**Kick-off: six-axis arc welding robot arm**

Job shops that weld frames and brackets by hand can't find welders. They want a robot arm that arrives with its stand, wire spool, feeder and torch, and welds the same day. We plan 3,000 a year. It is a middle-priced product: cost matters, but a robot that misses the seam is worth nothing.

**Work**
- Payload 12 kg, its centre of mass up to 75 mm ahead of the tool face and 50 mm off the tool axis.
- Reach 1440 mm, from the swivel axis to the wrist centre.
- At least 200°/s on the three main axes and 400°/s on the wrist axes; swivel travel at least 300°.
- Wire tip within 0.6 mm of the taught seam, reversals included.
- Seams lie 0.5 to 1.4 m above the floor, often deep in narrow fixtures, where supply lines must not snag.
- 350 A at 60% duty, 1.2 mm wire, 20 kg spools (270 mm across, 52 mm bore), carried on board.

**Limits**
- Complete, at most 280 kg, on at most 520 mm square of floor, with four M20 anchors.
- Welding shop, 0 to 45 °C, spatter and dust.
- Hard stops on the three main axes that bear full drive torque. Assessment to ISO 10218-1.

**Must fit**
- Robot foot: four M16 on a 260 mm square, 12 mm dowels.
- Tool face: 62 mm spigot, eight M4 on a 56 mm circle, 4 mm pin.
- Our control cabinet: 200 V servo amplifiers, 24 V brakes, absolute encoders.
- Seventeen user wires and an air line at the elbow, with four M10 threads on 26 × 40 mm for equipment.

We have machining, grinding, sheet metal, welding and assembly in house. Suppliers cover foundry work of all kinds, plastics, rubber, forging, gears, heat treatment, coatings, electronics and catalogue drives.

## Design

**Where the torch cable goes decides the arm**

Narrow fixtures settle the first question. A torch cable slung outside the wrist is cheap, but it snags and pulls on the torch. I run it along the roll axis, between the prongs of a forked forearm and out through the tool flange. This needs a clear 50 mm bore, since the cable is 23 mm thick and its union nut 34 mm. No motor may then sit on the roll or flange axis.

The feeder sits behind the elbow and points at that bore, so the cable is about 0.8 m long and nearly straight. The roll axis lies 200 mm above the elbow axis, which lets the cable pass over the elbow drive. The links follow: 155 mm forward to the shoulder, 614 mm to the elbow, then 200 up and 640 forward. Stretched out, that is 155 + 614 + √(200² + 640²) = 1440 mm.

The spool could ride with the feeder. First I need the shoulder's load at full stretch. With estimated masses for lower arm, elbow, forearm, wrist, payload and feeder:

9.81 × (18×0.30 + 23×0.72 + 10×1.06 + 4×1.30 + 12×1.46 + 6.5×0.48) ≈ 575 N·m.

A full spool at the feeder would add 20 × 9.81 × 0.48 = 94 N·m and pass the 600 N·m that I can get from a size 60 cycloidal reducer. The spool goes on the turret and a conduit takes the wire to the feeder. Its arm stands 214 mm left of the middle plane, because the elbow motor ends at 200 mm.

**One cheek or two**

A lower arm held on both sides is stiffer, but the shoulder motor ends 230 mm left of the middle plane and a second arm would have to pass outside it. I use one arm on the right, with the forearm back on the middle plane. About 55 kg then hangs 80 mm from the reducer's output face, a tilt of 43 N·m on its main bearings, or about 65 with the wrist bent to the left.

**Drives**

| Axis | Motor, ratio | Continuous / peak, N·m | Static need | Speed, motor rpm |
|---|---|---|---|---|
| Swivel | 1 kW, 107 | 290 / 870 | none, upright | 260°/s, 4,630 |
| Shoulder | 2 kW, 121 | 600 / 1500 | 575 | 230°/s, 4,640 |
| Elbow | 0.9 kW, 108 | 245 / 612 | about 185 | 260°/s, 4,680 |
| Roll | 200 W, 65 | 33 / 100 | about 25 | 470°/s, 5,090 |
| Bend | 150 W, 75 | 26 / 73 | about 23 | 470°/s, 5,875 |
| Flange | 150 W, 50.25 | 16 / 50 | 12×9.81×0.05 = 6 | 700°/s, 5,860 |

The large motors run to 5,000 rpm and the small ones to 6,000. The swivel sees about 85 kg·m² at full stretch, so 870/85 = 10 rad/s² brings it to speed in 0.45 s.

The swivel reducer is hollow and its motor stands beside it, driving through gears of 28 and 92 teeth. A motor on the axis would save the gears but force harness and welding lines round the outside through 340° of travel. Here both bundles, 18.5 and 22 mm, rise through a 51 mm bush.

The roll motor drives through a planetary gearhead and gears of 35 and 91 teeth on a hollow spindle, which turns in a 90 × 130 mm crossed-roller bearing. Both gears are finish-hobbed after their seats are ground and are nitrided, not quenched. Pinions are sorted by tooth thickness to leave 0.04 mm of play.

The two wrist motors lie in the forearm's root, where they load the elbow less than in the wrist. A toothed belt runs down each prong. The bend belt drives a strain-wave unit in one cheek of the wrist. The flange belt drives three spur gears in the other, then a 67:2 hypoid pair whose ring surrounds the bore. A plain bevel pair can't give 33.5:1 in one stage, and the hypoid's 30 mm offset takes the pinion past the bore. The wrist is 133 mm wide in a 137 mm fork.

**What is cast, and in what**

The shoulder has 25 N·m in hand, so the large pieces beyond it are light: lower arm, elbow housing, forearm and wrist body are sand-cast A356, heat treated to T6. Base and turret are grey iron, where mass costs little drive torque and damps vibration. At 3,000 a year I keep dies for the thin covers, in A380 with 2.5 mm walls. Sand casting asks for draft, 3 mm of machining stock and openings for cores. The heavy spots, such as the root of the turret's cheek, need risers and chills, and the first castings must be sectioned.

The lower arm is a hollow box. Counting only the outer 10 mm of each edge, some 45 mm deep after rounding, the peak gives 1500 N·m / (10 × 45 × 110 mm³) = 30 MPa, so stiffness sizes it, not strength.

The pedestal is a 250 × 8 mm tube welded between 20 mm plates. It puts the shoulder 950 mm above the floor, midway up the band of seams. At peak shoulder torque the floor sees about 1500 + 1500 N × 0.95 m = 2.9 kN·m, or 8 MPa in the tube.

**Stops**

At shoulder and elbow, cast lugs meet urethane rings on M16 screws. The flat side of the shoulder's lug pushes with a lever of 110 mm, so peak torque puts 1500/0.11 = 13.6 kN on a ring, 9.5 mm from the screw's seat: 13,600 × 9.5/244 = 530 MPa of bending in its core, about half the yield of class 12.9, before preload. The elbow's ring takes 612/0.089 = 6.9 kN on the same screw. The swivel has a 25 mm pin of S355 in the base and a hardened dog on the turret. They meet at 171°. Peak torque gives 870/0.109 = 8 kN on the pin, 50 mm above its root: 8000 × 50/1534 = 261 MPa, below yield. A harder overrun bends the pin, which is cheap to renew, and spares the castings.

**Current, heat and twist**

350 A at 60% duty is 271 A effective. The supply has 4 × 16 mm² of copper and the torch cable 6 × 10 mm², about 4.5 A/mm² at most. I estimate 85 °C in a hot shop, so the gas hose beside the ropes is silicone and the control leads are PTFE. The torch cable may twist by 150° + 210° over its length, so its ropes lie loose round the liner. The motor harness loops round shoulder and elbow in closed sleeves. An 8.5 Ah cell feeds six encoders at 0.1 mA each: 14,000 hours with the cabinet off.

**Building and mending it**

The robot is built on an open stand: turret onto swivel reducer and base, then shoulder, lower arm, the elbow with the roll spindle already in it, forearm and wrist. The harness goes in while the base is open at the rear and below. Robot and pedestal part at four M16, two dowels and the plugs. Liner, torch cable and torch can each be changed alone, and dowels keep the tool point. A 6 mm setting pin finds zero on four axes, notches on the other two.

**Check against the brief**

- Payload: to be confirmed by weighing the links. The shoulder is the tightest, 575 of 600 N·m on estimated masses, and torch cable and welding lines come on top. If the weighed sum passes 600, the links must be lightened.
- Reach: met, 1440 mm.
- Speeds: met, 230°/s on the slowest main axis and 470°/s in the wrist. Swivel travel: met, 340°.
- Seam accuracy: missed by the sum, and still to be tested. With the torch square to the forearm, 0.04 mm in the roll mesh is 0.3 mm at the wire tip, and the gearhead's 3 arcmin adds 0.15 mm. Other joints come on top. Gravity usually holds their teeth on one flank, but not on the upright swivel, where a single arcminute is 0.4 mm at full reach, so the target is missed there: 0.3 + 0.15 + 0.4 = 0.85 mm. The cabinet would have to make up the swivel's measured play at each reversal, which the buyer has yet to confirm, and until a test shows how much of the 0.4 mm that takes out, I count all of it. A split, sprung roll pinion must take out the 0.3 mm. Its springs have to be worked out to hold the static 25 N·m, which is 25/0.057 = 440 N at the teeth, and its halves to bear the peak. Even then 0.15 + 0.4 = 0.55 mm is left before the other joints, so the swivel needs that correction too, or a reducer with less play.
- Seam heights: met. With the torch pointing down at 1.4 m, the wrist still reaches about 1.05 m out.
- Supply lines in fixtures: met at the wrist. Cable life under twist is to be tested.
- Welding current: conductors sized; temperature to be tested. Spool: met, on the turret. A hard jolt would bring a bracket of 6 mm plate near yield, and the spool could fall, so the plate is 8 mm thick, which leaves (6/8)² = 56% of the bending stress.
- Mass: to be confirmed by weighing. By estimate 242 kg with a part-used spool (150 robot, 70 pedestal, 22 equipment) and about 257 with a full one. Floor: met, 460 mm square with four M20 anchors.
- Heat, spatter and dust: to be tested.
- Stops: the pin bears peak torque by calculation; the screws' bending and preload have still to be summed; the urethane, squeezed at about 40 MPa, is to be tested. A full-speed runaway is a miss: it is left to the controller and brakes, and if they fail, the arm could break past a stop and hit someone. All three stops must be resized, and tested, to catch the full payload at full speed unaided, on the swivel ½ × 85 × 4.54² = 876 J, which may cost some spare travel. The buffers' stroke, and the pin, screws and lugs behind them, have to be worked out for it. ISO 10218-1: to be assessed.
- Foot: met, four M16 on a 260 mm square and two 12 mm dowels. Tool face: met, 62 mm spigot, eight M4 on 56 mm, 4 mm pin. User lines: met, 17 wires and an air hose. Cabinet: 200 V motors, 24 V brakes and absolute encoders match, but the buyer must name the encoders' protocol. Equipment threads: met, four M10 on 26 × 40 mm. The feeder takes them up from the right, so they run right through the elbow housing's lug, 37 mm, to a milled seat on its left, where 37 − 14 = 23 mm of thread stay free. How much may hang there depends on what the weighed links leave of the shoulder's 600 N·m.
- Price: not costed, which must be done before release. Welding on the day of arrival: to be tried.

Three more weak spots stay open. With the arm leaning back and the elbow raised beyond about 90°, the wire conduit would kink, so it must be rerouted, or the controller must bar that corner. The torch clamp is rigid, and a collision is sensed only from motor current: if trials show that this doesn't spare torch and wrist, a breakaway mount must go in. The feeder plate needs low button heads, because the lower arm's stop lug passes over them; cap heads would leave 1 mm, so the plate must carry a warning.

The model that follows has neither the sprung roll pinion nor the resized stops yet, and can't be released without them.

design.py (build123d, millimetres) builds the pieces and their assembly, and ends with product, the parts list, where each made piece names the folder of its shop programs. Its other words: bodies: what moves as one, the first standing still; joins: how the copies of a body hold; joints: a tree, each at 0 in the pose drawn; holds_by: the pair that keeps a setting, or hand, or load; couples: gears, screws, belts and cables; cables: drawn only; order: each copy with the way it comes from, and how far; show: about six seconds of the product at work; stands: false if it is held, hung or bolted down; mounted: what a wall, door or bench holds; carries: the load of its use; yearly: how many are made in a year; spec: the ratings, loads, sizes and flows of such a product; drives: what moves each axis; tools: tool points with their payload; harnesses: wires and cables with their ends, holds and runs, cut to length. Part 1 of 6:

FILE: design.py
"""Six-axis hollow-wrist arc welding robot, 1440 mm reach and 12 kg payload, on its pedestal, with spool, feeder and torch."""

import math
from bisect import bisect
from collections import namedtuple
from functools import cache
from itertools import accumulate

from build123d import *


# ---------------------------------------------------------------- axes
PEDESTAL_H = 500
SHOULDER_X, SHOULDER_Z = 155, 450
ARM_L, ELBOW_RISE, FOREARM_L, WRIST_L = 614, 200, 640, 100
POSE = dict(swivel=9, shoulder=-55, elbow=-75, roll=-32, bend=-30, flange=0)  # from the lower arm upright and the forearm level
TRAVEL = dict(swivel=(-170, 170), shoulder=(-90, 155), elbow=(-85, 140), roll=(-150, 150), bend=(-135, 90), flange=(-210, 210))

BASE = Pos(0, 0, PEDESTAL_H) * Rot(0, 0, -POSE["swivel"])
TURRET = BASE * Rot(0, 0, POSE["swivel"])
ARM = TURRET * Pos(SHOULDER_X, 0, SHOULDER_Z) * Rot(0, POSE["shoulder"], 0)
ELBOW = ARM * Pos(0, 0, ARM_L) * Rot(0, -POSE["elbow"], 0)
DRUM = ELBOW * Pos(0, 0, ELBOW_RISE)
FOREARM = DRUM * Rot(POSE["roll"], 0, 0)
WRIST = FOREARM * Pos(FOREARM_L, 0, 0) * Rot(0, -POSE["bend"], 0)
FLANGE = WRIST * Pos(WRIST_L, 0, 0) * Rot(POSE["flange"], 0, 0)

# ---------------------------------------------------------------- shop standards
STOCK, DRAFT, LEAD = 3, 1.2, 0.6  # machining stock, sand draft, lead-in chamfer
EDGE_BREAK, SHUT_OFF = 0.3, 5  # the programs break the free edges of cut faces by this much; degrees at which die steel shuts on steel
SLIP, TIGHT, PRESS, NIP = 0.04, 0.02, 0.06, 0.2  # play of a pilot (off the shaft); interference of a bearing ring and of a turned piece; gap under what clamps a bearing ring
PITCH = {3: 0.5, 4: 0.7, 5: 0.8, 6: 1, 8: 1.25, 10: 1.5, 12: 1.75, 16: 2}
TAP_DRILL = {3: 2.5, 4: 3.3, 5: 4.2, 6: 5, 8: 6.8, 10: 8.5, 12: 10.2, 16: 14}
CLEAR = {3: 3.4, 4: 4.5, 5: 5.5, 6: 6.6, 8: 9, 10: 11, 16: 18}
CAP_HEAD = {3: (5.5, 2.5), 4: (7, 3), 5: (8.5, 4), 6: (10, 5), 8: (13, 6), 10: (16, 8), 12: (18, 10), 16: (24, 14)}  # ISO 4762: head, key
WASHER = {8: (8.4, 16, 1.6), 10: (10.5, 20, 2), 16: (17, 30, 3)}  # ISO 7089: bore, outside, thickness
GLAND = {1.5: (4.2, 1.15), 2: (5.2, 1.55)}  # an O-ring's recess by its cord: diameter over the ring's bore, depth; it squeezes by 23 % and is three quarters full
PLUG_THREAD, PORT_THREAD = (10, 1), (16, 1.5)  # ISO 261 fine threads of the grease plugs, and of the user sockets and air ports
BUTTON_HEAD = {3: (5.7, 1.65, 2), 4: (7.6, 2.2, 2.5), 5: (9.5, 2.75, 3), 10: (17.5, 5.5, 6)}  # ISO 7380: head, height, key
SUNK_HEAD = {4: (8.96, 2.5)}  # ISO 10642: head, key
KEY = {8: (2, 1), 10: (3, 1.4), 14: (5, 2.3), 19: (6, 2.8), 22: (6, 2.8)}  # DIN 6885: width, depth in the hub
POINT = math.tan(math.radians(20)) / 2  # a 140 degree drill point, in diameters
WAY = {"+X": Vector(1, 0, 0), "-X": Vector(-1, 0, 0), "+Y": Vector(0, 1, 0), "-Y": Vector(0, -1, 0), "+Z": Vector(0, 0, 1), "-Z": Vector(0, 0, -1)}
ON_FLOOR = (Align.CENTER, Align.CENTER, Align.MIN)
HANGING = (Align.CENTER, Align.CENTER, Align.MAX)

# Machined features. up: the way the face looks; level: its place on that axis; points and outlines lie on the other two axes, in the order x, y, z.
Flat = namedtuple("Flat", "name up level outline height", defaults=(2 * STOCK,))
Bore = namedtuple("Bore", "name up level at d depth fit cord", defaults=(False, 0))
Drill = namedtuple("Drill", "name up level points d depth sink", defaults=(None,))
Spot = namedtuple("Spot", "name up level points d height", defaults=(2 * STOCK,))
Ream = namedtuple("Ream", "name up level points d depth")
Groove = namedtuple("Groove", "name up level outline width depth")
Tap = namedtuple("Tap", "name up level points d depth fine", defaults=(0,))
# A turned piece: (diameter, z where it ends) from z = 0, outside and inside. A plate: outline, holes (u, v, d) and windows.
Turned = namedtuple("Turned", "outside inside lead", defaults=((), 0.5))
Plate = namedtuple("Plate", "t outline holes windows", defaults=((), ()))
Angle = namedtuple("Angle", "t r foot web foot_holes web_holes")
Gear = namedtuple("Gear", "module teeth z0 z1 backlash", defaults=(0.08,))


# ---------------------------------------------------------------- outlines: a list of (u, v, r), the circles that it runs round anticlockwise; r < 0 is a hollow
def polar(r, angle, at=(0, 0)):
    return at[0] + r * math.cos(math.radians(angle)), at[1] + r * math.sin(math.radians(angle))


def ring(d, count, first=0, at=(0, 0)):
    return [polar(d / 2, first + 360 * k / count, at) for k in range(count)]


def grid(du, dv, at=(0, 0)):
    return [(at[0] + a * du / 2, at[1] + b * dv / 2) for a, b in ((1, 1), (-1, 1), (-1, -1), (1, -1))]


def pilot(d):
    """An h7 spigot, at its lower limit."""
    return disc(d - SLIP)


def sized(points, d):
    return [(*p, d) for p in points]


def disc(d, at=(0, 0)):
    return [(*at, d / 2)]


def cornered(*corners):
    """The outline through corners (u, v) or (u, v, fillet radius)."""
    if sum(a[0] * b[1] - a[1] * b[0] for a, b in zip(corners, corners[1:] + corners[:1])) < 0:
        corners = corners[::-1]
    points, out = [complex(*c[:2]) for c in corners], []
    for k, p in enumerate(points):
        a, b = p - points[k - 1], points[(k + 1) % len(points)] - p
        a, b = a / abs(a), b / abs(b)
        r = math.copysign(corners[k][2] if len(corners[k]) > 2 else 0, (b / a).imag)
        centre = p + 1j * r * (a + b) / (1 + (b / a).real)
        out.append((centre.real, centre.imag, r))
    return out


def oblong(u0, u1, v0, v1, r=0):
    return cornered((u0, v0, r), (u1, v0, r), (u1, v1, r), (u0, v1, r))


def moved(outline, at, angle=0):
    turn = complex(*polar(1, angle))
    return [((p := complex(*c[:2]) * turn + complex(*at)).real, p.imag, *c[2:]) for c in outline]


def grown(outline, by):
    return [(u, v, r + by) for u, v, r in outline]


def arcs(outline, inset=0):
    """(start, middle, end, centre, turn) of each corner, as complex numbers; turn is 1, -1, or 0 where it is sharp."""
    centres = [complex(*c[:2]) for c in outline]
    if len(outline) == 1:
        c, r = centres[0], outline[0][2] - inset
        return [(c + r, c - r, c + r, c, 1)]
    normals, out = [], []
    for k, c in enumerate(centres):
        step = c - centres[k - 1]
        lean = (outline[k - 1][2] - outline[k][2]) / abs(step)
        normals.append(step / abs(step) * complex(lean, -math.sqrt(max(1 - lean * lean, 0))))
    for c, (_, _, radius), a, b in zip(centres, outline, normals, normals[1:] + normals[:1]):
        turn, r = math.copysign(1, radius or (b / a).imag), radius - inset
        if r * turn < 1e-6:
            p = c + r * (a + b) / max(1 + (b / a).real, 1e-6)
            out.append((p, p, p, p, 0))
        else:
            swept = turn * math.degrees(math.atan2((b / a).imag, (b / a).real)) % 360
            out.append((c + r * a, c + r * a * complex(*polar(1, turn * swept / 2)), c + r * b, c, turn))
    return out


def xyz(axis, level, u, v):
    return Vector({"X": (level, u, v), "Y": (u, level, v), "Z": (u, v, level)}[axis[-1]])


def sketch(outline, axis="Z", level=0, inset=0):
    """The outline as a face square to an axis."""
    at = lambda p: xyz(axis, level, p.real, p.imag)
    if len(outline) == 1:
        return Face(Wire.make_circle(outline[0][2] - inset, Plane(xyz(axis, level, *outline[0][:2]), z_dir=WAY["+" + axis[-1]])))
    corners, edges = arcs(outline, inset), []
    for (start, middle, end, _, turn), following in zip(corners, corners[1:] + corners[:1]):
        if turn:
            edges.append(Edge.make_three_point_arc(at(start), at(middle), at(end)))
        if abs(following[0] - end) > 1e-5:
            edges.append(Edge.make_line(at(end), at(following[0])))
    return Face(Wire(edges))


# ---------------------------------------------------------------- features
def prism(outline, axis, start, end, draft=0, edge=0, inset=0):
    """The outline extruded along an axis, with draft toward its end and a radius on the end's edges."""
    with BuildPart() as p:
        if draft:
            loft([sketch(outline, axis, start, inset), sketch(outline, axis, end, inset + abs(end - start) * math.tan(math.radians(draft)))], ruled=True)
        else:
            extrude(sketch(outline, axis, start, inset), end - start, WAY["+" + axis[-1]])
        if edge:
            fillet([e for e in p.edges() if all(abs((e @ t).dot(WAY["+" + axis[-1]]) - end) < 1e-4 for t in (0, 0.5))], edge)
    return p.part


def pad(*args, **sizes):
    add(prism(*args, **sizes))


def pocket(*args, **sizes):
    add(prism(*args, **sizes), mode=Mode.SUBTRACT)


def spun(profile, axis="Z", at=(0, 0)):
    """Corners (radius, place along the axis[, fillet]) revolved about an axis through at."""
    plane = Plane(xyz(axis, 0, *at), x_dir=WAY["-Z" if axis != "Z" else "+X"], z_dir=WAY["+" + axis])
    with BuildPart() as p:
        revolve(plane * sketch(cornered(*profile), "Y"), Axis(plane.origin, plane.z_dir))
    return p.part


def seat(up, level, at=(0, 0), turn=0):
    """The place of a piece that stands on a face: its z looks the way of the face, its x lies at an angle from the face's first axis."""
    return Plane(xyz(up, level, *at), x_dir=xyz(up, 0, *polar(1, turn)), z_dir=WAY[up]).location


def gland(name, up, level, at, bore, cord, depth=0):
    return Bore(name + " O-ring", up, level, at, bore + GLAND[cord][0], depth or GLAND[cord][1], cord=cord)


def sealed_seat(name, up, level, at, d, depth, cord):
    """The seat of a spigot, with an O-ring round its mouth."""
    step = GLAND[cord][1]
    return [gland(name, up, level, at, d, cord), Bore(name + " seat", up, level - step * int(up[0] + "1"), at, d, depth - step, True)]


def grease_ports(name, up, level, points, depth, spot=16, height=2 * STOCK):
    return [Spot(name + " plug seats", up, level, points, spot, height), Tap(name + " plugs", up, level, points, PLUG_THREAD[0], depth, PLUG_THREAD[1])]


def pitch(cut):
    return cut.fine or PITCH[cut.d]


def tap_drill(cut):
    return cut.d - cut.fine if cut.fine else TAP_DRILL[cut.d]


def ream_drill(cut):
    return round(cut.d - (0.2 if cut.d < 13 else 0.5), 1)


def drilled_depth(cut):
    return cut.depth + (2 * pitch(cut) if isinstance(cut, Tap) else 1.5 if isinstance(cut, Ream) else 0)


def cutter(cut):
    """What one machined feature takes away."""
    if isinstance(cut, Flat):
        return [prism(cut.outline, cut.up, cut.level, cut.level + cut.height * int(cut.up[0] + "1"))]
    if isinstance(cut, Groove):
        outer, inner = (prism(grown(cut.outline, side * cut.width / 2), cut.up, cut.level, cut.level - cut.depth * int(cut.up[0] + "1")) for side in (1, -1))
        return [outer - inner]
    r = cut.d / 2
    if isinstance(cut, Bore):
        mouth = [(r + LEAD + 0.5, 0.5), (r, -LEAD)] if cut.fit else [(r, 0.5)]
        return [seat(cut.up, cut.level, cut.at) * spun([(0, 0.5), *mouth, (r, -cut.depth), (0, -cut.depth)])]
    if isinstance(cut, Spot):
        profile = [(0, cut.height), (r, cut.height), (r, 0), (0, 0)]
    else:
        core = tap_drill(cut) / 2 if isinstance(cut, Tap) else ream_drill(cut) / 2 if isinstance(cut, Ream) else r
        sink = getattr(cut, "sink", None)
        mouth = [(sink[0] / 2, 1), (sink[0] / 2, -sink[1]), (r, -sink[1])] if sink else [(r, 1)]
        step = [(r, -cut.depth), (core, -cut.depth)] if core < r else []
        profile = [(0, 1), *mouth, *step, (core, -drilled_depth(cut)), (0, -drilled_depth(cut) - 2 * core * POINT)]
    tool = spun(profile)
    return [seat(cut.up, cut.level, p) * tool for p in cut.points]


def machine(cuts):
    for cut in cuts:
        add(cutter(cut), mode=Mode.SUBTRACT, clean=False)


def contour(steps, lead, inside=False):
    """(radius, z) along one side of a turned piece, with a lead-in on each free edge but those of narrow grooves."""
    out, side, starts = [], -1 if inside else 1, [0, *(z for _, z in steps)]
    narrow = [0 < k < len(steps) - 1 and z - starts[k] <= 2 and side * (steps[k - 1][0] - d) > 0 < side * (steps[k + 1][0] - d) for k, (d, z) in enumerate(steps)]
    for k, (d, end) in enumerate(steps):
        for other, z, way in ((k - 1, starts[k], 1), (k + 1, end, -1)):
            rise = 2 * lead if not 0 <= other < len(steps) else 0 if narrow[other] else side * (d - steps[other][0]) / 2
            c = round(min(lead, 0.65 * rise), 1)
            out += [(d / 2 - side * c, z), (d / 2, z + way * c)][::way] if c > 0 else [(d / 2, z)]
    return out


def turn(piece):
    bore = contour(piece.inside, piece.lead, True) if piece.inside else [(0, 0), (0, piece.outside[-1][1])]
    revolve(sketch(cornered(*contour(piece.outside, piece.lead), *bore[::-1]), "Y"), Axis.Z)


def cut_teeth(gear):
    """Involute teeth, 20 degrees, with a tooth on +x."""
    pitch_r = gear.module * gear.teeth / 2
    base_r, root_r, top_r = pitch_r * math.cos(math.radians(20)), pitch_r - 1.25 * gear.module, pitch_r + 1.1 * gear.module
    involute = lambda r: math.tan(a := math.acos(min(base_r / r, 1))) - a
    half = lambda r: math.degrees((math.pi * gear.module / 2 + gear.backlash) / (2 * pitch_r) - involute(pitch_r) + involute(r))
    radii = [max(base_r, root_r), (max(base_r, root_r) + top_r) / 2, top_r]
    with BuildSketch(Plane.XY.offset(gear.z0)) as gap:
        with BuildLine():
            for side in (1, -1):
                ThreePointArc(*[polar(r, side * half(r)) for r in radii])
                if base_r > root_r:
                    Line(polar(root_r, side * half(root_r)), polar(base_r, side * half(base_r)))
            for r in (root_r, top_r):
                ThreePointArc(polar(r, half(r)), (r, 0), polar(r, -half(r)))
        make_face()
    with BuildPart() as one:
        extrude(gap.sketch, gear.z1 - gear.z0, (0, 0, 1))
    add([Rot(0, 0, 360 * (k + 0.5) / gear.teeth) * one.part for k in range(gear.teeth)], mode=Mode.SUBTRACT)


def cut_keyway(d, z0, z1):
    pocket(oblong(0, d / 2 + KEY[d][1], -KEY[d][0] / 2, KEY[d][0] / 2), "Z", z0, z1)


def add_key(d, z0, z1):
    pad(oblong(0, d / 2 + KEY[d][1] - 0.2, -KEY[d][0] / 2 + 0.01, KEY[d][0] / 2 - 0.01), "Z", z0, z1)


def pierce(holes, axis, start, end):
    if holes:
        add([prism(disc(d, (u, v)), axis, start, end) for u, v, d in holes], mode=Mode.SUBTRACT)


def plate(piece):
    extrude(sketch(piece.outline), piece.t, (0, 0, 1))
    pierce(piece.holes, "Z", 0, piece.t)
    for window in piece.windows:
        pocket(window, "Z", 0, piece.t)


def angle_bracket(piece):
    """The foot lies on z = 0 toward -y, the web stands behind y = 0; both are corner lists from one end of the bend to the other."""
    t, knee, x0, x1 = piece.t, piece.r + piece.t, piece.foot[0][0], piece.foot[-1][0]
    pad(cornered((x0, -knee), *piece.foot, (x1, -knee)), "Z", 0, t)
    revolve(sketch(oblong(x0, x1, 0, t), "Y", -knee), Axis((0, -knee, knee), (1, 0, 0)), 90)
    pad(cornered((x0, knee), *piece.web, (x1, knee)), "Y", -t, 0)
    pierce(piece.foot_holes, "Z", 0, t)
    pierce(piece.web_holes, "Y", -t, 0)


# ---------------------------------------------------------------- flowing bodies
UPRIGHT = Plane((0, 0, 0), x_dir=(0, 0, 1), z_dir=(0, 1, 0))  # rows (z, x0, x1, y0, y1, fullness, y of the parting)


def cross_section(x, y0, y1, z0, z1, n, mid, slope):
    """The outline across X at x. n: 2 an ellipse, 6 nearly square. Both halves lean in from mid by slope, the draft."""
    y, half, edges = (y0 + y1) / 2, (y1 - y0) / 2, []
    for high in (z1 - mid, z0 - mid):
        lean = min(slope * abs(high), 0.6 * half)
        turns = [k * math.pi / 400 for k in range(401)]
        rise = [abs(math.sin(t)) ** (2 / n) if 0 < k < 400 else 0 for k, t in enumerate(turns)]
        fine = [Vector(x, y + (half - lean * r) * math.copysign(abs(math.cos(t)) ** (2 / n), math.cos(t)), mid + high * r) for t, r in zip(turns, rise)]
        run = [0, *accumulate((b - a).length for a, b in zip(fine, fine[1:]))]
        spots = [(bisect(run, s := run[-1] * k / 12) - 1, s) for k in range(1, 12)]
        points = [fine[0], *(fine[i] + (fine[i + 1] - fine[i]) * ((s - run[i]) / (run[i + 1] - run[i])) for i, s in spots), fine[-1]]
        ways = [Vector(0, -lean, way * high).normalized() * (run[-1] / 12) for way in (1, -1)]
        edges.append(Edge.make_spline(points, ways, parameters=list(range(13)), scale=False))
    return Wire(edges)


def evened(rows, count):
    """Rows at even steps, on curves that pass through the given ones and never overshoot them."""
    steps = [math.hypot(b[0] - a[0], max(abs(v - u) for u, v in zip(a[1:5], b[1:5]))) for a, b in zip(rows, rows[1:])]
    rates = [[(v - u) / h for u, v in zip(a, b)] for a, b, h in zip(rows, rows[1:], steps)]
    slopes = [rates[0], *([2 * p * q / (p + q) if p * q > 0 else 0 for p, q in zip(a, b)] for a, b in zip(rates, rates[1:])), rates[-1]]
    out = []
    for i in range(count):
        s, k = i * sum(steps) / (count - 1), 0
        while k < len(steps) - 1 and s > steps[k]:
            s, k = s - steps[k], k + 1
        t, h = s / steps[k], steps[k]
        out.append([(1 + 2 * t) * (1 - t) ** 2 * a + t * (1 - t) ** 2 * h * p + t * t * (3 - 2 * t) * b + t * t * (t - 1) * h * q for a, b, p, q in zip(rows[k], rows[k + 1], slopes[k], slopes[k + 1])])
    return out


def flowing(rows, wall=0, at=UPRIGHT, count=14):
    """A smooth solid through rows (x, y0, y1, z0, z1, n, mid) of the plane at; with wall, the room inside it."""
    rows = evened([(r[0], r[1] + wall, r[2] - wall, r[3] + wall, r[4] - wall, *r[5:]) for r in rows], count)
    return Solid.make_loft([at * cross_section(*r, math.tan(math.radians(1.5))) for r in rows])


# ---------------------------------------------------------------- bought drives
# A servomotor stands on z = 0 with its shaft down: flange, spigot, bolt circle, bolt, shaft, its length, its collar's length, and where frame, brake and encoder end.
Servo = namedtuple("Servo", "name flange spigot circle bolt shaft reach collar frame brake encoder grams")
SWIVEL_MOTOR = Servo("AC servomotor 200 V 1 kW 3.2 Nm 5.7 A, to 5000 rpm, 100 mm flange, with shaft seal, 24 V brake and absolute encoder", 100, 95, 115, 6, 19, 35, 13, 92, 132, 165, 5500)
SHOULDER_MOTOR = Servo("AC servomotor 200 V 2 kW 6.4 Nm 10 A, to 5000 rpm, 130 mm flange, with shaft seal, 24 V brake and absolute encoder", 130, 110, 145, 8, 22, 45, 8, 118, 172, 220, 9800)
ELBOW_MOTOR = Servo("AC servomotor 200 V 0.9 kW 2.9 Nm 5 A, to 5000 rpm, 110 mm flange, with shaft seal, 24 V brake and absolute encoder", 110, 95, 130, 8, 19, 55, 18, 72, 120, 165, 5400)
ROLL_MOTOR = Servo("AC servomotor 200 V 200 W 0.64 Nm 1.6 A, to 6000 rpm, 60 mm flange, with shaft seal, 24 V brake and absolute encoder", 60, 50, 70, 4, 14, 24, 6, 48, 76, 100, 1200)
WRIST_MOTOR = Servo("AC servomotor 200 V 150 W 0.48 Nm 1.6 A, to 6000 rpm, 40 mm flange, with 24 V brake and absolute encoder", 40, 30, 46, 4, 8, 18.5, 10, 56, 84, 104, 750)
END_SCREW = {8: 3, 10: 4, 14: 5, 19: 6, 22: 6}  # DIN 332 thread in a shaft's end
# A solid cycloidal reducer has its output face on z = 0: carrier, its length, case, its end, flange with its two faces, and the two bolt circles (diameter, count, bolt).
Cycloid = namedtuple("Cycloid", "name carrier length case case_end flange flange_from flange_to case_bolts output_bolts ratio grams")
SHOULDER_UNIT = Cycloid("cycloidal reducer size 60, 121:1, 600 Nm, with main bearings and seal", 128, 65, 150, 57, 183, 14, 29, (167, 12, 8), (96, 9, 10), 121, 8900)
ELBOW_UNIT = Cycloid("cycloidal reducer size 25, 108:1, 245 Nm, with main bearings and seal", 94, 62, 110, 55, 133, 19, 39, (123, 16, 5), (70, 9, 8), 108, 3800)
INPUT_GEAR_Z = 22  # the input gears of shoulder and elbow reach this near to the output face, so that their teeth lie among the planets
SWIVEL_UNIT = Cycloid("hollow cycloidal reducer size 50, 32.5:1, 490 Nm, with main bearings and seal", 166, 75, 190, 73, 222, 35, 60, (206, 12, 8), (136, 9, 10), 32.5, 14600)
BEND_UNIT = Cycloid("strain wave reducer size 20, 50:1, 33 Nm, with crossed-roller bearing and input shaft", 66, 14, 70, 38, 90, 38, 46, (82, 12, 3), (32, 6, 5), 50, 980)
# The roll's gearhead stands on z = 0 with its shaft down, and has its motor's flange; the motor's screws pass through it.
Gearhead = namedtuple("Gearhead", "name length spigot shaft reach collar ratio grams")
GEARHEAD = Gearhead("precision planetary gearbox size 60, 25:1, 40 Nm, 3 arcmin, with taper roller output bearings", 56, 50, 14, 32, 14, 25, 1100)
HYPOID_SET, HYPOID_RATIO, HYPOID_OFFSET = "hypoid reducer gear set 67:2, ring 86 mm, offset 30 mm, 50 Nm, hardened and lapped as a pair", 67 / 2, 30
Bearing = namedtuple("Bearing", "bore outside width rollers", defaults=(False,))
NOSE_BEARING, PULLEY_BEARING, BEND_BEARING, PINION_BEARING = Bearing(17, 26, 5), Bearing(15, 28, 7), Bearing(35, 47, 7), Bearing(10, 26, 8)
ROLL_BEARING, FLANGE_BEARING = Bearing(90, 130, 16, True), Bearing(70, 100, 13, True)

# ---------------------------------------------------------------- end stops and zero marks
# The stops of the first three axes lie 1 to 2 degrees past the range. They bear the drives' peak torque, and one overrun at half speed, after which pin and buffers are renewed;
# a faster runaway is left to the controller's limits and the brakes until the stops are resized to catch it. At shoulder and elbow a cast lug meets a urethane ring on the head of a cap screw
STOP_SCREW, STOP_SCREW_L, BUFFER, STOP_BOSS_D, STOP_SEAT_Y, STOP_LUG_Y = 16, 35, (23.4, 40, 16), 44, -54, -57
Stop = namedtuple("Stop", "r angle lug_w lug_l apart")  # the lug's radius, its angle at the axis's zero, its size, and the angle from it to a buffer at the range's end
SHOULDER_STOP, ELBOW_STOP = Stop(118, 100, 50, 44, 24), Stop(98, -90, 40, 32, 25.5)
# At its zero, a setting pin passes from one link into the next on swivel, shoulder, elbow and bend; on roll and flange a key drops into two notches.
ZERO_PIN, ZERO_NOTCH = 6, 4


def notch(start, end):
    return [(start, 0, ZERO_NOTCH / 2), (end, 0, ZERO_NOTCH / 2)]


# ---------------------------------------------------------------- harness clamps
# A clamp stands on z = 0 with the bundle along x: bore, height of the bore, its screws, the thickness of its foot.
Clamp = namedtuple("Clamp", "bore height screws foot", defaults=(4,))
TRUNK_CLAMP, LINE_CLAMP, LINE_CLIP = Clamp(18.5, 23, ring(38, 2, 90)), Clamp(22, 13.5, ring(38, 2, 90)), Clamp(22, 13.5, [(0, -19)])
ARM_CLAMP, LOOP_Y, BOOT_D = Clamp(15, 27, ring(30, 2)), -155, 38
GRIP, CUFF = (-10, -4), (-3, 10)  # along the arm's clamps: one ring grips the bundle itself, the other holds the cuff of the cloth boot
EARTH_WASHER = {4: (4.3, 8, 0.5), 5: (5.3, 10, 0.6)}  # DIN 6798 A, pressed flat: bore, outside, thickness


def clamp_holes(clamp, at, along):
    return moved(clamp.screws, at, along)


# ---------------------------------------------------------------- pedestal
FOOT, FOOT_T, FOOT_BOLTS = 300, 20, grid(260, 260)
LOCATING_HOLES = [(132, 100), (132, -100), (-100, 132), (-100, -132)]
FOOT_PINS, FOOT_PIN_D, FOOT_PIN_L, FOOT_PIN_SUNK = LOCATING_HOLES[::3], 12, 32, 14  # two dowels locate the robot
COLUMN_D, COLUMN_WALL, PEDESTAL_T = 250, 8, 20
TOP_PLATE = Plate(PEDESTAL_T, oblong(-FOOT / 2, FOOT / 2, -FOOT / 2, FOOT / 2, 12))  # closed: the loops that twist under the swivel lie on its flat face, and on no edge
TOP_PLATE_T = PEDESTAL_T - 1
TOP_PLATE_CUTS = [Flat("robot seat", "+Z", TOP_PLATE_T, oblong(-190, 190, -165, 165, 30)), Tap("foot bolts", "+Z", TOP_PLATE_T, FOOT_BOLTS, 16, 24),
                  Ream("dowels", "+Z", TOP_PLATE_T, FOOT_PINS, FOOT_PIN_D, FOOT_PIN_SUNK)]
FLOOR_PLATE = Plate(PEDESTAL_T, oblong(-230, 230, -230, 230, 25), [(0, 0, 120), *sized(grid(390, 390), 22)])
FLOOR_PLATE_HOLES = Drill("fixture holes", "+Z", PEDESTAL_T, ring(200, 4), CLEAR[6], PEDESTAL_T + 1)  # inside the column
GUSSET = Plate(10, cornered((12, 0), (95, 0), (95, 15), (15, 110), (0, 110), (0, 12)))
COLUMN_L = PEDESTAL_H - PEDESTAL_T - TOP_PLATE_T

# ---------------------------------------------------------------- base
BASE_TOP, BASE_BORE, DECK_UNDER, DECK_TOP, PANEL_X = 180, 252, 62, 82, -262
BASE_ROWS = [(12, -136, 136, -136, 136, 2, 0), (70, -136, 136, -136, 136, 2, 0), (112, -146, 136, -136, 136, 2, 0), (150, -170, 137, -137, 137, 2, 0), (BASE_TOP + STOCK, -186, 138, -139, 139, 2, 0)]
BOX_UNDER, BOX_FLOOR = 4, 14
BOX_SIDE, BOX_W, PANEL_Z = oblong(PANEL_X - 5, -80, BOX_UNDER, 142, 6), 200, 73
PANEL_SCREWS = [*grid(180, 116, (0, PANEL_Z)), *ring(116, 2, 90, (0, PANEL_Z))]
BOX_STEP_X, BOX_STEP, TYPE_PLATE_AT = -190, 4, (-228, 36)
CABLE_TUBE_D, SWIVEL_ZERO_AT = 60, (148, 0)
# One hinged clamp holds trunk and welding lines side by side, on the floor of the connector box, where a hand reaches it through the open rear
BASE_CLAMP, BASE_CLAMP_AT, BASE_CLAMP_Y = Clamp((TRUNK_CLAMP.bore, LINE_CLAMP.bore), 21, ring(64, 2, 90), 9), (-164, 0), (-14, 13)
# Welding current, shielding gas and the feeder's control are plugged to the left side of the box
WELD_PORT_Y, WELD_THREAD, WELD_SOCKET_L, WELD_PLUG_L = 102, (32, 1.5), 18, 85
TWIST_LOCK = (13, 3)  # the welding plug's pin, and the lead of the helix on which part of a turn draws it tight
WELD_SOCKET_AT, GAS_PORT_AT, FEEDER_SOCKET_AT = ((-216, z) for z in (42, 83, 113))
# The swivel's stop is a long pin of tough steel, milled to a blade, with a urethane pad on each side. The faces of the pads and of the dog's finger lie along radii.
# It stands in a well and bears the drive's 8 kN unbent. An overrun bends it at 25 kN, which spares dog and castings: by 10 degrees at half speed (219 J)
STOP_PIN_R, STOP_PIN_D, STOP_PIN_L, STOP_WELL_Z, STOP_WELL_ANGLE, STOP_PAD, PAD_ANGLE, FINGER_ANGLE = 109, 25, 103, 46, 17, (18, 16, 3), 5.5, 3.5
STOP_PIN, BLADE_FROM = Turned([(STOP_PIN_D + PRESS, STOP_PIN_L)], (), 1), STOP_PIN_L - STOP_PAD[1] - 1
STOP_WELL = [(*polar(STOP_PIN_R, -STOP_WELL_ANGLE), 16), (0, 0, STOP_PIN_R + 16), (*polar(STOP_PIN_R, STOP_WELL_ANGLE), 16), (0, 0, 16 - STOP_PIN_R)]
STOP_BOSS = cornered((80, -50, 10), (130, -81), (130, 81), (80, 50, 10))
BLADE_HALF = STOP_PIN_R * math.sin(math.radians(PAD_ANGLE)) - STOP_PAD[2]
STOP_PIN_CUTS = [Flat("blade", "+Z", BLADE_FROM, moved(oblong(-26, 26, side * BLADE_HALF, side * 30, 11), (0, 0), side * PAD_ANGLE), STOP_PAD[1] + 1) for side in (1, -1)]
GREASE_WAY_AT, GREASE_WAY_D, GREASE_WAY_Z, BASE_PLUG_Y = (-11, 47), 6, 72, 133  # new grease enters under the reducer, and pushes the old out of the turret's vent
BASE_EARTH_X, BASE_EARTH_AT = -155, (-30, 108)
BASE_CUTS = [
    Flat("foot", "-Z", 0, oblong(-185, 185, -165, 165, 30), 8),
    Flat("deck underside", "-Z", DECK_UNDER, disc(156)),
    Drill("foot bolts", "-Z", 0, FOOT_BOLTS, CLEAR[16], 26),
    Ream("locating holes", "-Z", 0, LOCATING_HOLES, FOOT_PIN_D, 26),
    Drill("carrier bolts", "-Z", DECK_UNDER, ring(*SWIVEL_UNIT.output_bolts[:2]), CLEAR[10], 28),
    Ream("stop pin", "-Z", 0, [(STOP_PIN_R, 0)], STOP_PIN_D, STOP_WELL_Z + 2),
    Drill("harness clamp", "-Z", BOX_UNDER, moved(BASE_CLAMP.screws, BASE_CLAMP_AT), CLEAR[5], BOX_FLOOR - BOX_UNDER + 1),
    Flat("rim", "+Z", BASE_TOP, [(10, 0, 150), (-50, 0, 146)]),
    Flat("deck", "+Z", DECK_TOP + 3, disc(240)),
    Bore("carrier seat", "+Z", DECK_TOP + 3, (0, 0), SWIVEL_UNIT.carrier, 3, True),
    gland("cable tube", "+Z", DECK_TOP, (0, 0), 64, 2, 5),  # the ring lies between the tube's collar and the carrier
    Bore("tube seat", "+Z", DECK_TOP - 5, (0, 0), CABLE_TUBE_D, 16, True),
    Spot("foot bolt seats", "+Z", FOOT_T, FOOT_BOLTS, 32),
    gland("grease way", "+Z", DECK_TOP, GREASE_WAY_AT, 18, 1.5),
    Drill("grease riser", "+Z", DECK_TOP, [GREASE_WAY_AT], GREASE_WAY_D, DECK_TOP - GREASE_WAY_Z),
    Ream("zero pin", "+Z", BASE_TOP, [SWIVEL_ZERO_AT], ZERO_PIN, 20),
    Drill("grease way", "+Y", BASE_PLUG_Y, [(GREASE_WAY_AT[0], GREASE_WAY_Z)], 9, BASE_PLUG_Y - GREASE_WAY_AT[1] + GREASE_WAY_D / 2),
    *grease_ports("swivel fill", "+Y", BASE_PLUG_Y, [(GREASE_WAY_AT[0], GREASE_WAY_Z)], 10),
    Spot("welding socket seat", "+Y", WELD_PORT_Y, [WELD_SOCKET_AT], 44),
    Spot("gas port and feeder socket seats", "+Y", WELD_PORT_Y, [GAS_PORT_AT, FEEDER_SOCKET_AT], 26),
    Tap("welding socket", "+Y", WELD_PORT_Y, [WELD_SOCKET_AT], WELD_THREAD[0], 14, WELD_THREAD[1]),
    Tap("gas port and feeder socket", "+Y", WELD_PORT_Y, [GAS_PORT_AT, FEEDER_SOCKET_AT], PORT_THREAD[0], 14, PORT_THREAD[1]),
    Flat("connector face", "-X", PANEL_X, oblong(-125, 125, -20, 165, 26)),
    Spot("earth seat", "-X", BASE_EARTH_X, [BASE_EARTH_AT], 22),
    Tap("earth", "-X", BASE_EARTH_X, [BASE_EARTH_AT], 5, 12),
    Tap("connector plate", "-X", PANEL_X, PANEL_SCREWS, 5, 9)]
CABLE_TUBE_Z, CABLE_TUBE_L, CABLE_TUBE_BORE = DECK_TOP - 19, 135, 54  # a nylon bush in each end keeps the harness from chafing
BUSH_GROOVE_D, BUSH_GROOVE = 55.4, (6, 8)
CABLE_TUBE = Turned([(CABLE_TUBE_D - SLIP, 14), (69, DECK_TOP - GLAND[2][1] - CABLE_TUBE_Z), (CABLE_TUBE_D - SLIP, CABLE_TUBE_L)],
                    [(CABLE_TUBE_BORE, BUSH_GROOVE[0]), (BUSH_GROOVE_D, BUSH_GROOVE[1]), (CABLE_TUBE_BORE, CABLE_TUBE_L - BUSH_GROOVE[1]),
                     (BUSH_GROOVE_D, CABLE_TUBE_L - BUSH_GROOVE[0]), (CABLE_TUBE_BORE, CABLE_TUBE_L)], 1)
# The connector plate is seen from behind, x to the right and y up from its middle
POWER_SOCKET_AT, SIGNAL_SOCKET_AT, USER_SOCKET_AT, AIR_PORT_AT, HATCH_AT = (59, 0), (11, 0), (-34, 39), (-64, 39), (-50, -14)
SOCKET_SCREWS, HATCH_SCREWS, BOARD_SCREWS, BOARD_AT, BATTERY_AT, SPACER_L = grid(32, 83), ring(75, 2, 90), ring(42, 2), (0, 15), (0, -17.5), 8
PANEL_T, HOOD_L, HOOD_SCREWS = 5, 100, ring(82, 2, 90)
CONNECTOR_PLATE = Plate(PANEL_T, oblong(-98, 98, -66, 66, 6), [*sized(moved(PANEL_SCREWS, (0, -PANEL_Z)), CLEAR[5]), (*USER_SOCKET_AT, 10), (*AIR_PORT_AT, 10)],
                        [*(moved(oblong(-17.5, 17.5, -34, 34, 3), at) for at in (POWER_SOCKET_AT, SIGNAL_SOCKET_AT)), moved(oblong(-28, 28, -33, 33, 1.5), HATCH_AT)])
CONNECTOR_PLATE_CUTS = [Tap("sockets and hatch", "+Z", PANEL_T, [*moved(SOCKET_SCREWS, POWER_SOCKET_AT), *moved(SOCKET_SCREWS, SIGNAL_SOCKET_AT), *moved(HATCH_SCREWS, HATCH_AT)], 4, 7),
                        Tap("user socket and air port", "+Z", PANEL_T, [USER_SOCKET_AT, AIR_PORT_AT], PORT_THREAD[0], 9, PORT_THREAD[1])]
BATTERY_HATCH = Plate(2, oblong(-33, 33, -42, 42, 4), [*sized(HATCH_SCREWS, CLEAR[4]), *sized(moved(BOARD_SCREWS, BOARD_AT) + moved(BOARD_SCREWS, BATTERY_AT), CLEAR[3])])
CELL_D, CELL_L, CELL_Z, HOLDER_FOOT = 26.2, 50, 20, 6.8  # cell size C (ER26500)
BATTERY_BOARD = Plate(1.6, oblong(-26, 26, -17, 17), sized(BOARD_SCREWS, 3.2))

# ---------------------------------------------------------------- turret
SHOULDER_AT, TURRET_DECK, BASIN_FLOOR = (SHOULDER_X, SHOULDER_Z), 240, 194
CHEEK_D, CHEEK_RIGHT, CHEEK_LEFT = 194, -50, 10
TURRET_ROWS = [(BASE_TOP + 3, -187, 139, -140, 140, 2, 0), (210, -200, 147, -160, 160, 2.05, 0), (TURRET_DECK, -208, 158, -166, 166, 2.1, 0), (300, -208, 183, -163, 163, 2.3, 0), (400, -208, 222, -150, 150, 2.6, 0)]
BASIN_ROWS = [(BASIN_FLOOR, -178, 129, -134, 134, 2, 0), (215, -190, 137, -150, 150, 2.05, 0), (TURRET_DECK, -198, 147, -156, 156, 2.1, 0), (300, -198, 172, -153, 153, 2.3, 0), (404, -198, 212, -140, 140, 2.6, 0)]
SWIVEL_GEAR_TEETH, SWIVEL_PINION_TEETH = Gear(1.5, 92, 0, 15), Gear(1.5, 28, 0, 19)
SWIVEL_MOTOR_ANGLE, SWIVEL_MOTOR_Z, SWIVEL_GEAR_Z = 125, 205, 163
SWIVEL_MOTOR_PAD, SWIVEL_MOTOR_FACE = oblong(-54, 70, -54, 54, 13), oblong(-56, 53, -56, 56, 16)  # as cast, with a land round the motor's O-ring, and as milled
SWIVEL_MOTOR_AT = polar(SWIVEL_GEAR_TEETH.module * (SWIVEL_GEAR_TEETH.teeth + SWIVEL_PINION_TEETH.teeth) / 2, SWIVEL_MOTOR_ANGLE)
SWIVEL_FLANGE_Z, SWIVEL_CASE_BOLTS = DECK_TOP + SWIVEL_UNIT.flange_to, ring(*SWIVEL_UNIT.case_bolts[:2], 20)
SWIVEL_GEAR, SWIVEL_GEAR_BOLTS = Turned([(141, 15)], [(70, 8), (120, 15)]), ring(79, 6)
SWIVEL_GEAR_CUTS = [Drill("bolts", "+Z", 8, SWIVEL_GEAR_BOLTS, CLEAR[4], 9)]
SWIVEL_PINION = Turned([(45, 19), (32, 31)], [(26, 8.5), (SWIVEL_MOTOR.shaft, 31)])
# The swivel's stop dog lies at the rear, under the reducer's flange. Two dowels take its blow; three of the flange's bolts hold it up, with heads that are sunk and pass over the stop pin
DOG_R, DOG_ENDS, DOG_TOP, DOG_H, DOG_FOOT, DOG_WEB = (SWIVEL_UNIT.case / 2 + 1, 121), (-45, 38), DECK_TOP + SWIVEL_UNIT.flange_from, 27, 13, 5
DOG_BOLTS, DOG_FINGER_R = [SWIVEL_CASE_BOLTS[0], *SWIVEL_CASE_BOLTS[-2:]], (DOG_R[0] + 1, DOG_R[1] - 0.5)
DOG_PINS, DOG_PIN_D, DOG_PIN_L = [polar(104, a) for a in (-25, 35)], 8, 24
DOG_TIPS = [(*polar(sum(DOG_R) / 2, a), (DOG_R[1] - DOG_R[0]) / 2) for a in DOG_ENDS]
DOG_OUTLINE = [DOG_TIPS[0], (0, 0, DOG_R[1]), DOG_TIPS[1], (0, 0, -DOG_R[0])]
DOG_CUTS = [Flat("back", "+Z", DOG_TOP, oblong(40, 150, -115, 105, 12)), Drill("bolts", "+Z", DOG_TOP, DOG_BOLTS, CLEAR[8], DOG_WEB + 1),
            Drill("dowels", "+Z", DOG_TOP, DOG_PINS, DOG_PIN_D + 0.2, DOG_FOOT + 1)]
SHOULDER_BUFFERS = [polar(SHOULDER_STOP.r, SHOULDER_STOP.angle - end - side * SHOULDER_STOP.apart, SHOULDER_AT) for end, side in zip(TRAVEL["shoulder"], (-1, 1))]
SHOULDER_ZERO_AT, ZERO_LUG_TOP, ZERO_STRIP_AT, ZERO_STRIP_SCREWS = polar(110, 106), 572, (107, -33), ring(34, 2)
ZERO_STRIP = Plate(3, oblong(-24, 24, -7, 7, 1.5), sized(ZERO_STRIP_SCREWS, CLEAR[4]))
SIDE_LUG = [(52, 120, 0), (58, 186, 10), (132, 186, 10), (132, 70, 0)]
# The robot is hoisted by four M10 threads in the deck, which lie round its centre of gravity; each side's pair takes a shipping bracket or two eyes. In service, bolts shut the rear ones.
FRONT_EYES, REAR_EYES = [(100, 168), (100, -126)], [(-98, 136), (-98, -136)]
TURRET_COVER_SCREWS = [(-72, -146), (-150, -105), (-193, -25), (-180, 60)]
COVER_CLAMP_AT, COVER_CLAMP_ANGLE = (-122, -62), -90  # holds the welding lines where they come up out of the swivel
TURRET_COVER = Plate(3, cornered((-60, -163, 5), (-132, -144, 110), (-206, -66, 130), (-206, 30, 110), (-185, 76, 5), (-128, 76, 5), (-128, 20, 20), (-60, -30, 20)),
                     [*sized(TURRET_COVER_SCREWS, CLEAR[5]), (*REAR_EYES[1], CLEAR[10])])
TURRET_COVER_CUTS = [Tap("line clamp", "+Z", TURRET_COVER.t, clamp_holes(LINE_CLAMP, COVER_CLAMP_AT, COVER_CLAMP_ANGLE), 5, TURRET_COVER.t + 3)]
BRACKET_BOLTS, SPOOL_BRACKET_BOLTS = [(78, -160), (112, -160)], [(-168, 122), (-132, 142)]
TURRET_CLAMP_AT, TURRET_CLAMP_Z = (-28, -80), 204
SWIVEL_VENT_AT, SWIVEL_VENT_Z, SHOULDER_PLUG_AT, SHOULDER_PLUG_RISE = (-51, -36), 197, (SHOULDER_X, -15), 104  # each grease chamber has one plug to fill it and one to vent it
TURRET_CUTS = [
    Flat("reducer face", "-Z", SWIVEL_FLANGE_Z, disc(256), 8),
    *sealed_seat("swivel reducer", "-Z", SWIVEL_FLANGE_Z, (0, 0), SWIVEL_UNIT.case, 17, 2),
    Bore("gear chamber", "-Z", SWIVEL_FLANGE_Z + 17, (0, 0), 150, 23),
    Bore("seal seat", "-Z", SWIVEL_FLANGE_Z + 40, (0, 0), 75, 8, True),
    Tap("reducer bolts", "-Z", SWIVEL_FLANGE_Z, SWIVEL_CASE_BOLTS, 8, 12),
    Ream("swivel zero pin", "-Z", BASE_TOP + 3, [SWIVEL_ZERO_AT], ZERO_PIN, 10),
    Flat("cover seat", "+Z", TURRET_DECK, oblong(-240, -45, -185, 200, 12)),
    Flat("bracket seat", "+Z", TURRET_DECK, oblong(45, 145, -200, -142, 11), 8),
    Flat("swivel motor seat", "+Z", SWIVEL_MOTOR_Z, moved(SWIVEL_MOTOR_FACE, SWIVEL_MOTOR_AT, SWIVEL_MOTOR_ANGLE), 12),
    Flat("clamp seat", "+Z", TURRET_CLAMP_Z, moved(oblong(-36, 36, -17, 17, 11), TURRET_CLAMP_AT)),
    *sealed_seat("swivel motor", "+Z", SWIVEL_MOTOR_Z, SWIVEL_MOTOR_AT, SWIVEL_MOTOR.spigot, 4, 1.5),
    Bore("pinion room", "+Z", SWIVEL_MOTOR_Z - 4, SWIVEL_MOTOR_AT, 50, 43),
    Tap("swivel motor", "+Z", SWIVEL_MOTOR_Z, ring(SWIVEL_MOTOR.circle, 4, SWIVEL_MOTOR_ANGLE + 45, SWIVEL_MOTOR_AT), 6, 12),
    Tap("cover", "+Z", TURRET_DECK, TURRET_COVER_SCREWS, 5, 10),
    Tap("harness clamp", "+Z", TURRET_CLAMP_Z, clamp_holes(TRUNK_CLAMP, TURRET_CLAMP_AT, 90), 5, 10),
    *grease_ports("swivel vent", "+Z", SWIVEL_VENT_Z, [SWIVEL_VENT_AT], 18, 26),
    Tap("harness bracket", "+Z", TURRET_DECK, BRACKET_BOLTS, 6, 12),
    Tap("spool bracket", "+Z", TURRET_DECK, SPOOL_BRACKET_BOLTS, 10, 16),
    Spot("lifting eye seats", "+Z", TURRET_DECK, FRONT_EYES, 22),
    Tap("lifting eyes", "+Z", TURRET_DECK, FRONT_EYES + REAR_EYES, 10, 24),
    Flat("zero strip seat", "+Z", ZERO_LUG_TOP, oblong(68, 148, -58, 14, 11)),
    Tap("zero strip", "+Z", ZERO_LUG_TOP, moved(ZERO_STRIP_SCREWS, ZERO_STRIP_AT), 4, 8),
    Flat("shoulder face", "-Y", CHEEK_RIGHT, disc(CHEEK_D + 8, SHOULDER_AT)),
    Spot("buffer seats", "-Y", STOP_SEAT_Y, SHOULDER_BUFFERS, STOP_BOSS_D + 4, 8),
    *sealed_seat("shoulder reducer", "-Y", CHEEK_RIGHT, SHOULDER_AT, SHOULDER_UNIT.case, 30, 2),
    Bore("carrier room", "-Y", CHEEK_RIGHT + 30, SHOULDER_AT, 132, 9),
    Tap("shoulder reducer", "-Y", CHEEK_RIGHT, ring(*SHOULDER_UNIT.case_bolts[:2], 0, SHOULDER_AT), 8, 17),
    Tap("end stops", "-Y", STOP_SEAT_Y, SHOULDER_BUFFERS, STOP_SCREW, STOP_SCREW_L + 3),
    Ream("shoulder zero pin", "-Y", -44, moved([SHOULDER_ZERO_AT], SHOULDER_AT), ZERO_PIN, 45),

    Flat("shoulder motor face", "+Y", CHEEK_LEFT, oblong(SHOULDER_X - 80, SHOULDER_X + 80, SHOULDER_Z - 69, SHOULDER_Z + 80, 12)),
    *sealed_seat("shoulder motor", "+Y", CHEEK_LEFT, SHOULDER_AT, SHOULDER_MOTOR.spigot, 22, 2),
    Tap("shoulder motor", "+Y", CHEEK_LEFT, ring(SHOULDER_MOTOR.circle, 4, 45, SHOULDER_AT), 8, 15),
    *grease_ports("shoulder", "+Z", SHOULDER_Z + SHOULDER_PLUG_RISE, [SHOULDER_PLUG_AT], 10, 42),
    Drill("grease way", "+Z", SHOULDER_Z + SHOULDER_PLUG_RISE, [SHOULDER_PLUG_AT], 6.8, 41)]
BRACKET_T = 6
BRACKET_Y, LOOP_START, LOOP_START_ANGLE = LOOP_Y - ARM_CLAMP.height - BRACKET_T, (96, 312), 40
LINE_START = (104, 282)
HARNESS_BRACKET_CUTS = [Tap("clamps", "+Y", 0, [(-x, z - TURRET_DECK) for clamp, at in ((ARM_CLAMP, LOOP_START), (LINE_CLAMP, LINE_START)) for x, z in clamp_holes(clamp, at, LOOP_START_ANGLE)], 5, BRACKET_T + 2)]
HARNESS_BRACKET = Angle(BRACKET_T, BRACKET_T, [(-128, -38, 6), (-62, -38, 6)], [(-128, 72, 8), (-110, 98, 8), (-62, 64, 8)], [(-x, BRACKET_Y - y, CLEAR[6]) for x, y in BRACKET_BOLTS], [])

# ---------------------------------------------------------------- lower arm: z from the shoulder to the elbow
ARM_IN, ARM_FACE, ARM_OUT, ARM_MID, HUB_OUT, ARM_WALL = -75, -79, -140, -106, -130, 8
OUTPUT_Y, ELBOW_AT = ARM_IN - 4, (0, ARM_L)
ARM_ROWS = [(z, x0, x1, y0, ARM_FACE, 4.5, ARM_MID) for z, x0, x1, y0 in [
    (10, -70, 82, -125), (60, -79, 76, -127), (100, -88, 57, -134), (150, -97, 32, -138), (200, -102, 20, -138), (300, -108, 12, -138),
    (400, -113, 7, -138), (450, -112, 9, -138), (500, -103, 21, -135), (550, -88, 42, -128), (606, -64, 62, -124)]]
LOWER_HUB_D, UPPER_HUB_D, HUB_FLOOR, CORE_HOLES, CORE_HOLE_D = 184, 148, -104, [(-44, 235), (-52, 398)], 52
ARM_INNER_WALL, CORE_RIM_D, CORE_RIM_Y, CORE_NECK_W = 11, 116, -93, 26  # a rim round each core hole ties both walls together; the core passes under it in a neck
CHANNEL_AT, CHANNEL_ANGLE, CHANNEL_W, CHANNEL_FLOOR = (-39, 290), 94, 52, -112
COVER_L, COVER_W, COVER_H, CAST_WALL = 340, 78, 28, 2.5
COVER_SCREWS, ARM_CLAMP_Y = grid(290, 66), -115
ARM_CLAMPS, COVER_CLAMPS = moved([(-150, 0), (152, 0)], CHANNEL_AT, CHANNEL_ANGLE), [(-120, 0), (130, 0)]
ARM_EARTH_AT = moved([(-85, 12)], CHANNEL_AT, CHANNEL_ANGLE)[0]  # under the harness cover
ELBOW_ZERO_ANGLE, ZERO_PLATES, ZERO_PLATE_SCREWS, ARM_PAD_Y = -120, [(-60, 114), (-68, 488)], ring(16, 2, 90), -78
ELBOW_ZERO_AT, ZERO_PLATE = polar(112, ELBOW_ZERO_ANGLE), Plate(3, oblong(-7, 7, -15, 15, 1.5), sized(ZERO_PLATE_SCREWS, CLEAR[4]))
HUB_CAP_SCREWS = ring(140, 4, 45)
HUB_CAP = Plate(2, disc(152), sized(HUB_CAP_SCREWS, CLEAR[4]))
ARM_CUTS = [
    Flat("shoulder hub", "+Y", ARM_IN, disc(LOWER_HUB_D + 6)),
    Flat("elbow hub", "+Y", ARM_IN, disc(UPPER_HUB_D + 6, ELBOW_AT)),
    Flat("accessory pad", "+Y", ARM_PAD_Y, oblong(-95, -5, 268, 352, 12)),
    Bore("shoulder carrier seat", "+Y", ARM_IN, (0, 0), SHOULDER_UNIT.carrier, 4, True),
    Bore("elbow carrier seat", "+Y", ARM_IN, ELBOW_AT, ELBOW_UNIT.carrier, 4, True),
    gland("shoulder carrier", "+Y", OUTPUT_Y, (0, 0), 40, 2),
    gland("elbow carrier", "+Y", OUTPUT_Y, ELBOW_AT, 40, 2),
    *[Flat("zero plate seat", "+Y", ARM_PAD_Y, moved(oblong(-14, 10, -23, 23, 7.5), at), 4) for at in ZERO_PLATES],
    Tap("accessory holes", "+Y", ARM_PAD_Y, [*grid(48, 44, (-50, 310)), *ring(48, 2, 0, (-50, 310)), (-12, 268), (-10, 210), (-74, 266), (-82, 248)], 6, 15),
    Tap("zero plates", "+Y", ARM_PAD_Y, [p for at in ZERO_PLATES for p in moved(ZERO_PLATE_SCREWS, at)], 4, 14),
    Ream("shoulder zero pin", "+Y", STOP_LUG_Y, [SHOULDER_ZERO_AT], ZERO_PIN, 10),
    Ream("elbow zero pin", "+Y", ARM_PAD_Y, moved([ELBOW_ZERO_AT], ELBOW_AT), ZERO_PIN, 12),
    Flat("cover seat", "-Y", ARM_OUT, moved(oblong(-190, 190, -55, 55, 26), CHANNEL_AT, CHANNEL_ANGLE)),
    Flat("cap seat", "-Y", HUB_OUT + 3, disc(154), 8),
    Flat("shoulder bolt seat", "-Y", HUB_FLOOR, disc(118)),
    Flat("elbow bolt seat", "-Y", HUB_FLOOR, disc(90, ELBOW_AT)),
    *[Flat("clamp seat", "-Y", ARM_CLAMP_Y, moved(oblong(-30, 30, -15, 15, 11), at, CHANNEL_ANGLE)) for at in ARM_CLAMPS],
    Drill("shoulder bolts", "-Y", HUB_FLOOR, ring(*SHOULDER_UNIT.output_bolts[:2]), CLEAR[10], 27),
    Drill("elbow bolts", "-Y", HUB_FLOOR, ring(*ELBOW_UNIT.output_bolts[:2], 0, ELBOW_AT), CLEAR[8], 27),
    Tap("grease plugs", "-Y", HUB_FLOOR, [(0, 0), ELBOW_AT], PLUG_THREAD[0], 27, PLUG_THREAD[1]),
    Tap("cap", "-Y", HUB_OUT + 3, HUB_CAP_SCREWS, 4, 10),
    Tap("cover", "-Y", ARM_OUT, moved(COVER_SCREWS, CHANNEL_AT, CHANNEL_ANGLE), 4, 10),
    Spot("earth seat", "-Y", ARM_CLAMP_Y, [ARM_EARTH_AT], 16),
    Tap("earth", "-Y", ARM_CLAMP_Y, [ARM_EARTH_AT], 4, 14),
    Tap("harness clamps", "-Y", ARM_CLAMP_Y, [p for at in ARM_CLAMPS for p in clamp_holes(ARM_CLAMP, at, CHANNEL_ANGLE)], 5, 14)]
ARM_DRAINS = Drill("fixture and drain holes", "-Y", CHANNEL_FLOOR, CORE_HOLES, CLEAR[6], 9)
HARNESS_COVER_CUTS = [Drill("screws", "+Z", 4, COVER_SCREWS, CLEAR[4], 5), Tap("line clamps", "+Z", COVER_H, [p for at in COVER_CLAMPS for p in clamp_holes(LINE_CLAMP, at, 0)], 5, 10)]

# ---------------------------------------------------------------- elbow housing: origin on the elbow axis, x along the forearm
DRUM_AT, DRUM_D, DRUM_REAR, DRUM_FRONT = (0, ELBOW_RISE), 160, 60, 228
ELBOW_RIGHT, ELBOW_LEFT, CASING_Y = OUTPUT_Y + ELBOW_UNIT.flange_to, 35, -125
NECK_ROWS = [(-34, -10, 58, -34, 27, 3.5, 0), (20, -20, 122, -37, 31, 3.5, 0), (70, 18, 172, -42, 40, 3.5, 0), (110, 70, 211, -52, 52, 3.2, 0), (135, 84, 224, -60, 60, 3, 0), (170, 90, 225, -66, 66, 3, 0)]
NECK_ROOM = [(48, 74, 132, -28, 16, 3, 0), (75, 58, 162, -33, 26, 3, 0), (108, 82, 194, -41, 40, 3, 0)]
CASING = cornered((64, 125, 18), (218, 125, 58), (218, 275, 50), (128, 275, 24), (108, 292, 20), (64, 292, 16))
CASING_SCREWS = [(73, 283), (160, 269), (212, 205), (158, 131), (70, 190)]
ELBOW_BUFFERS = [polar(ELBOW_STOP.r, ELBOW_STOP.angle - end - side * ELBOW_STOP.apart) for end, side in zip(TRAVEL["elbow"], (-1, 1))]
EQUIPMENT_PAD = grid(26, 40, (-101, 6))
CORE_COVER_AT, CORE_COVER_Y, CORE_COVER_TURN, CORE_COVER_HOLES = (78, 64), 48, 45, ring(56, 3)
CORE_COVER, CORE_COVER_SCREWS = Plate(2, disc(66), sized(CORE_COVER_HOLES, CLEAR[4])), moved(CORE_COVER_HOLES, CORE_COVER_AT, CORE_COVER_TURN)
ZERO_FORK_SCREWS = ring(25, 2, 90, (100, 0))  # a bright fork on the zero lug points at the lower arm's plate
ZERO_FORK = Plate(2, cornered((94, -18, 4), (133, -18, 1.5), (133, 18, 1.5), (94, 18, 4), (94, 7, 4), (125, 7, 1.5), (125, -7, 1.5), (94, -7, 4)), sized(ZERO_FORK_SCREWS, CLEAR[4]))
# The forearm is bolted to a hollow spindle of gear and hub, which clamp the inner ring of a crossed roller bearing between them. All that surrounds the wrist's harness turns with it.
# The gearhead stands beside the spindle, at fixed centres. Both gears are finish-hobbed on their ground seats and never quenched; the pinion is picked by its tooth thickness,
# for the centres that are measured on the housing, so that the mesh has 0.04 of play and nothing is set in the drum
TORCH_BORE, GUIDE_TUBE_D, GUIDE_TUBE_X, GUIDE_SEAT_D = 50, 55, 38, 53
ROLL_GEAR_TEETH, ROLL_PINION_TEETH = Gear(1.25, 91, 21.5, 36.5, 0.02), Gear(1.25, 35, 0, 16, 0.02)
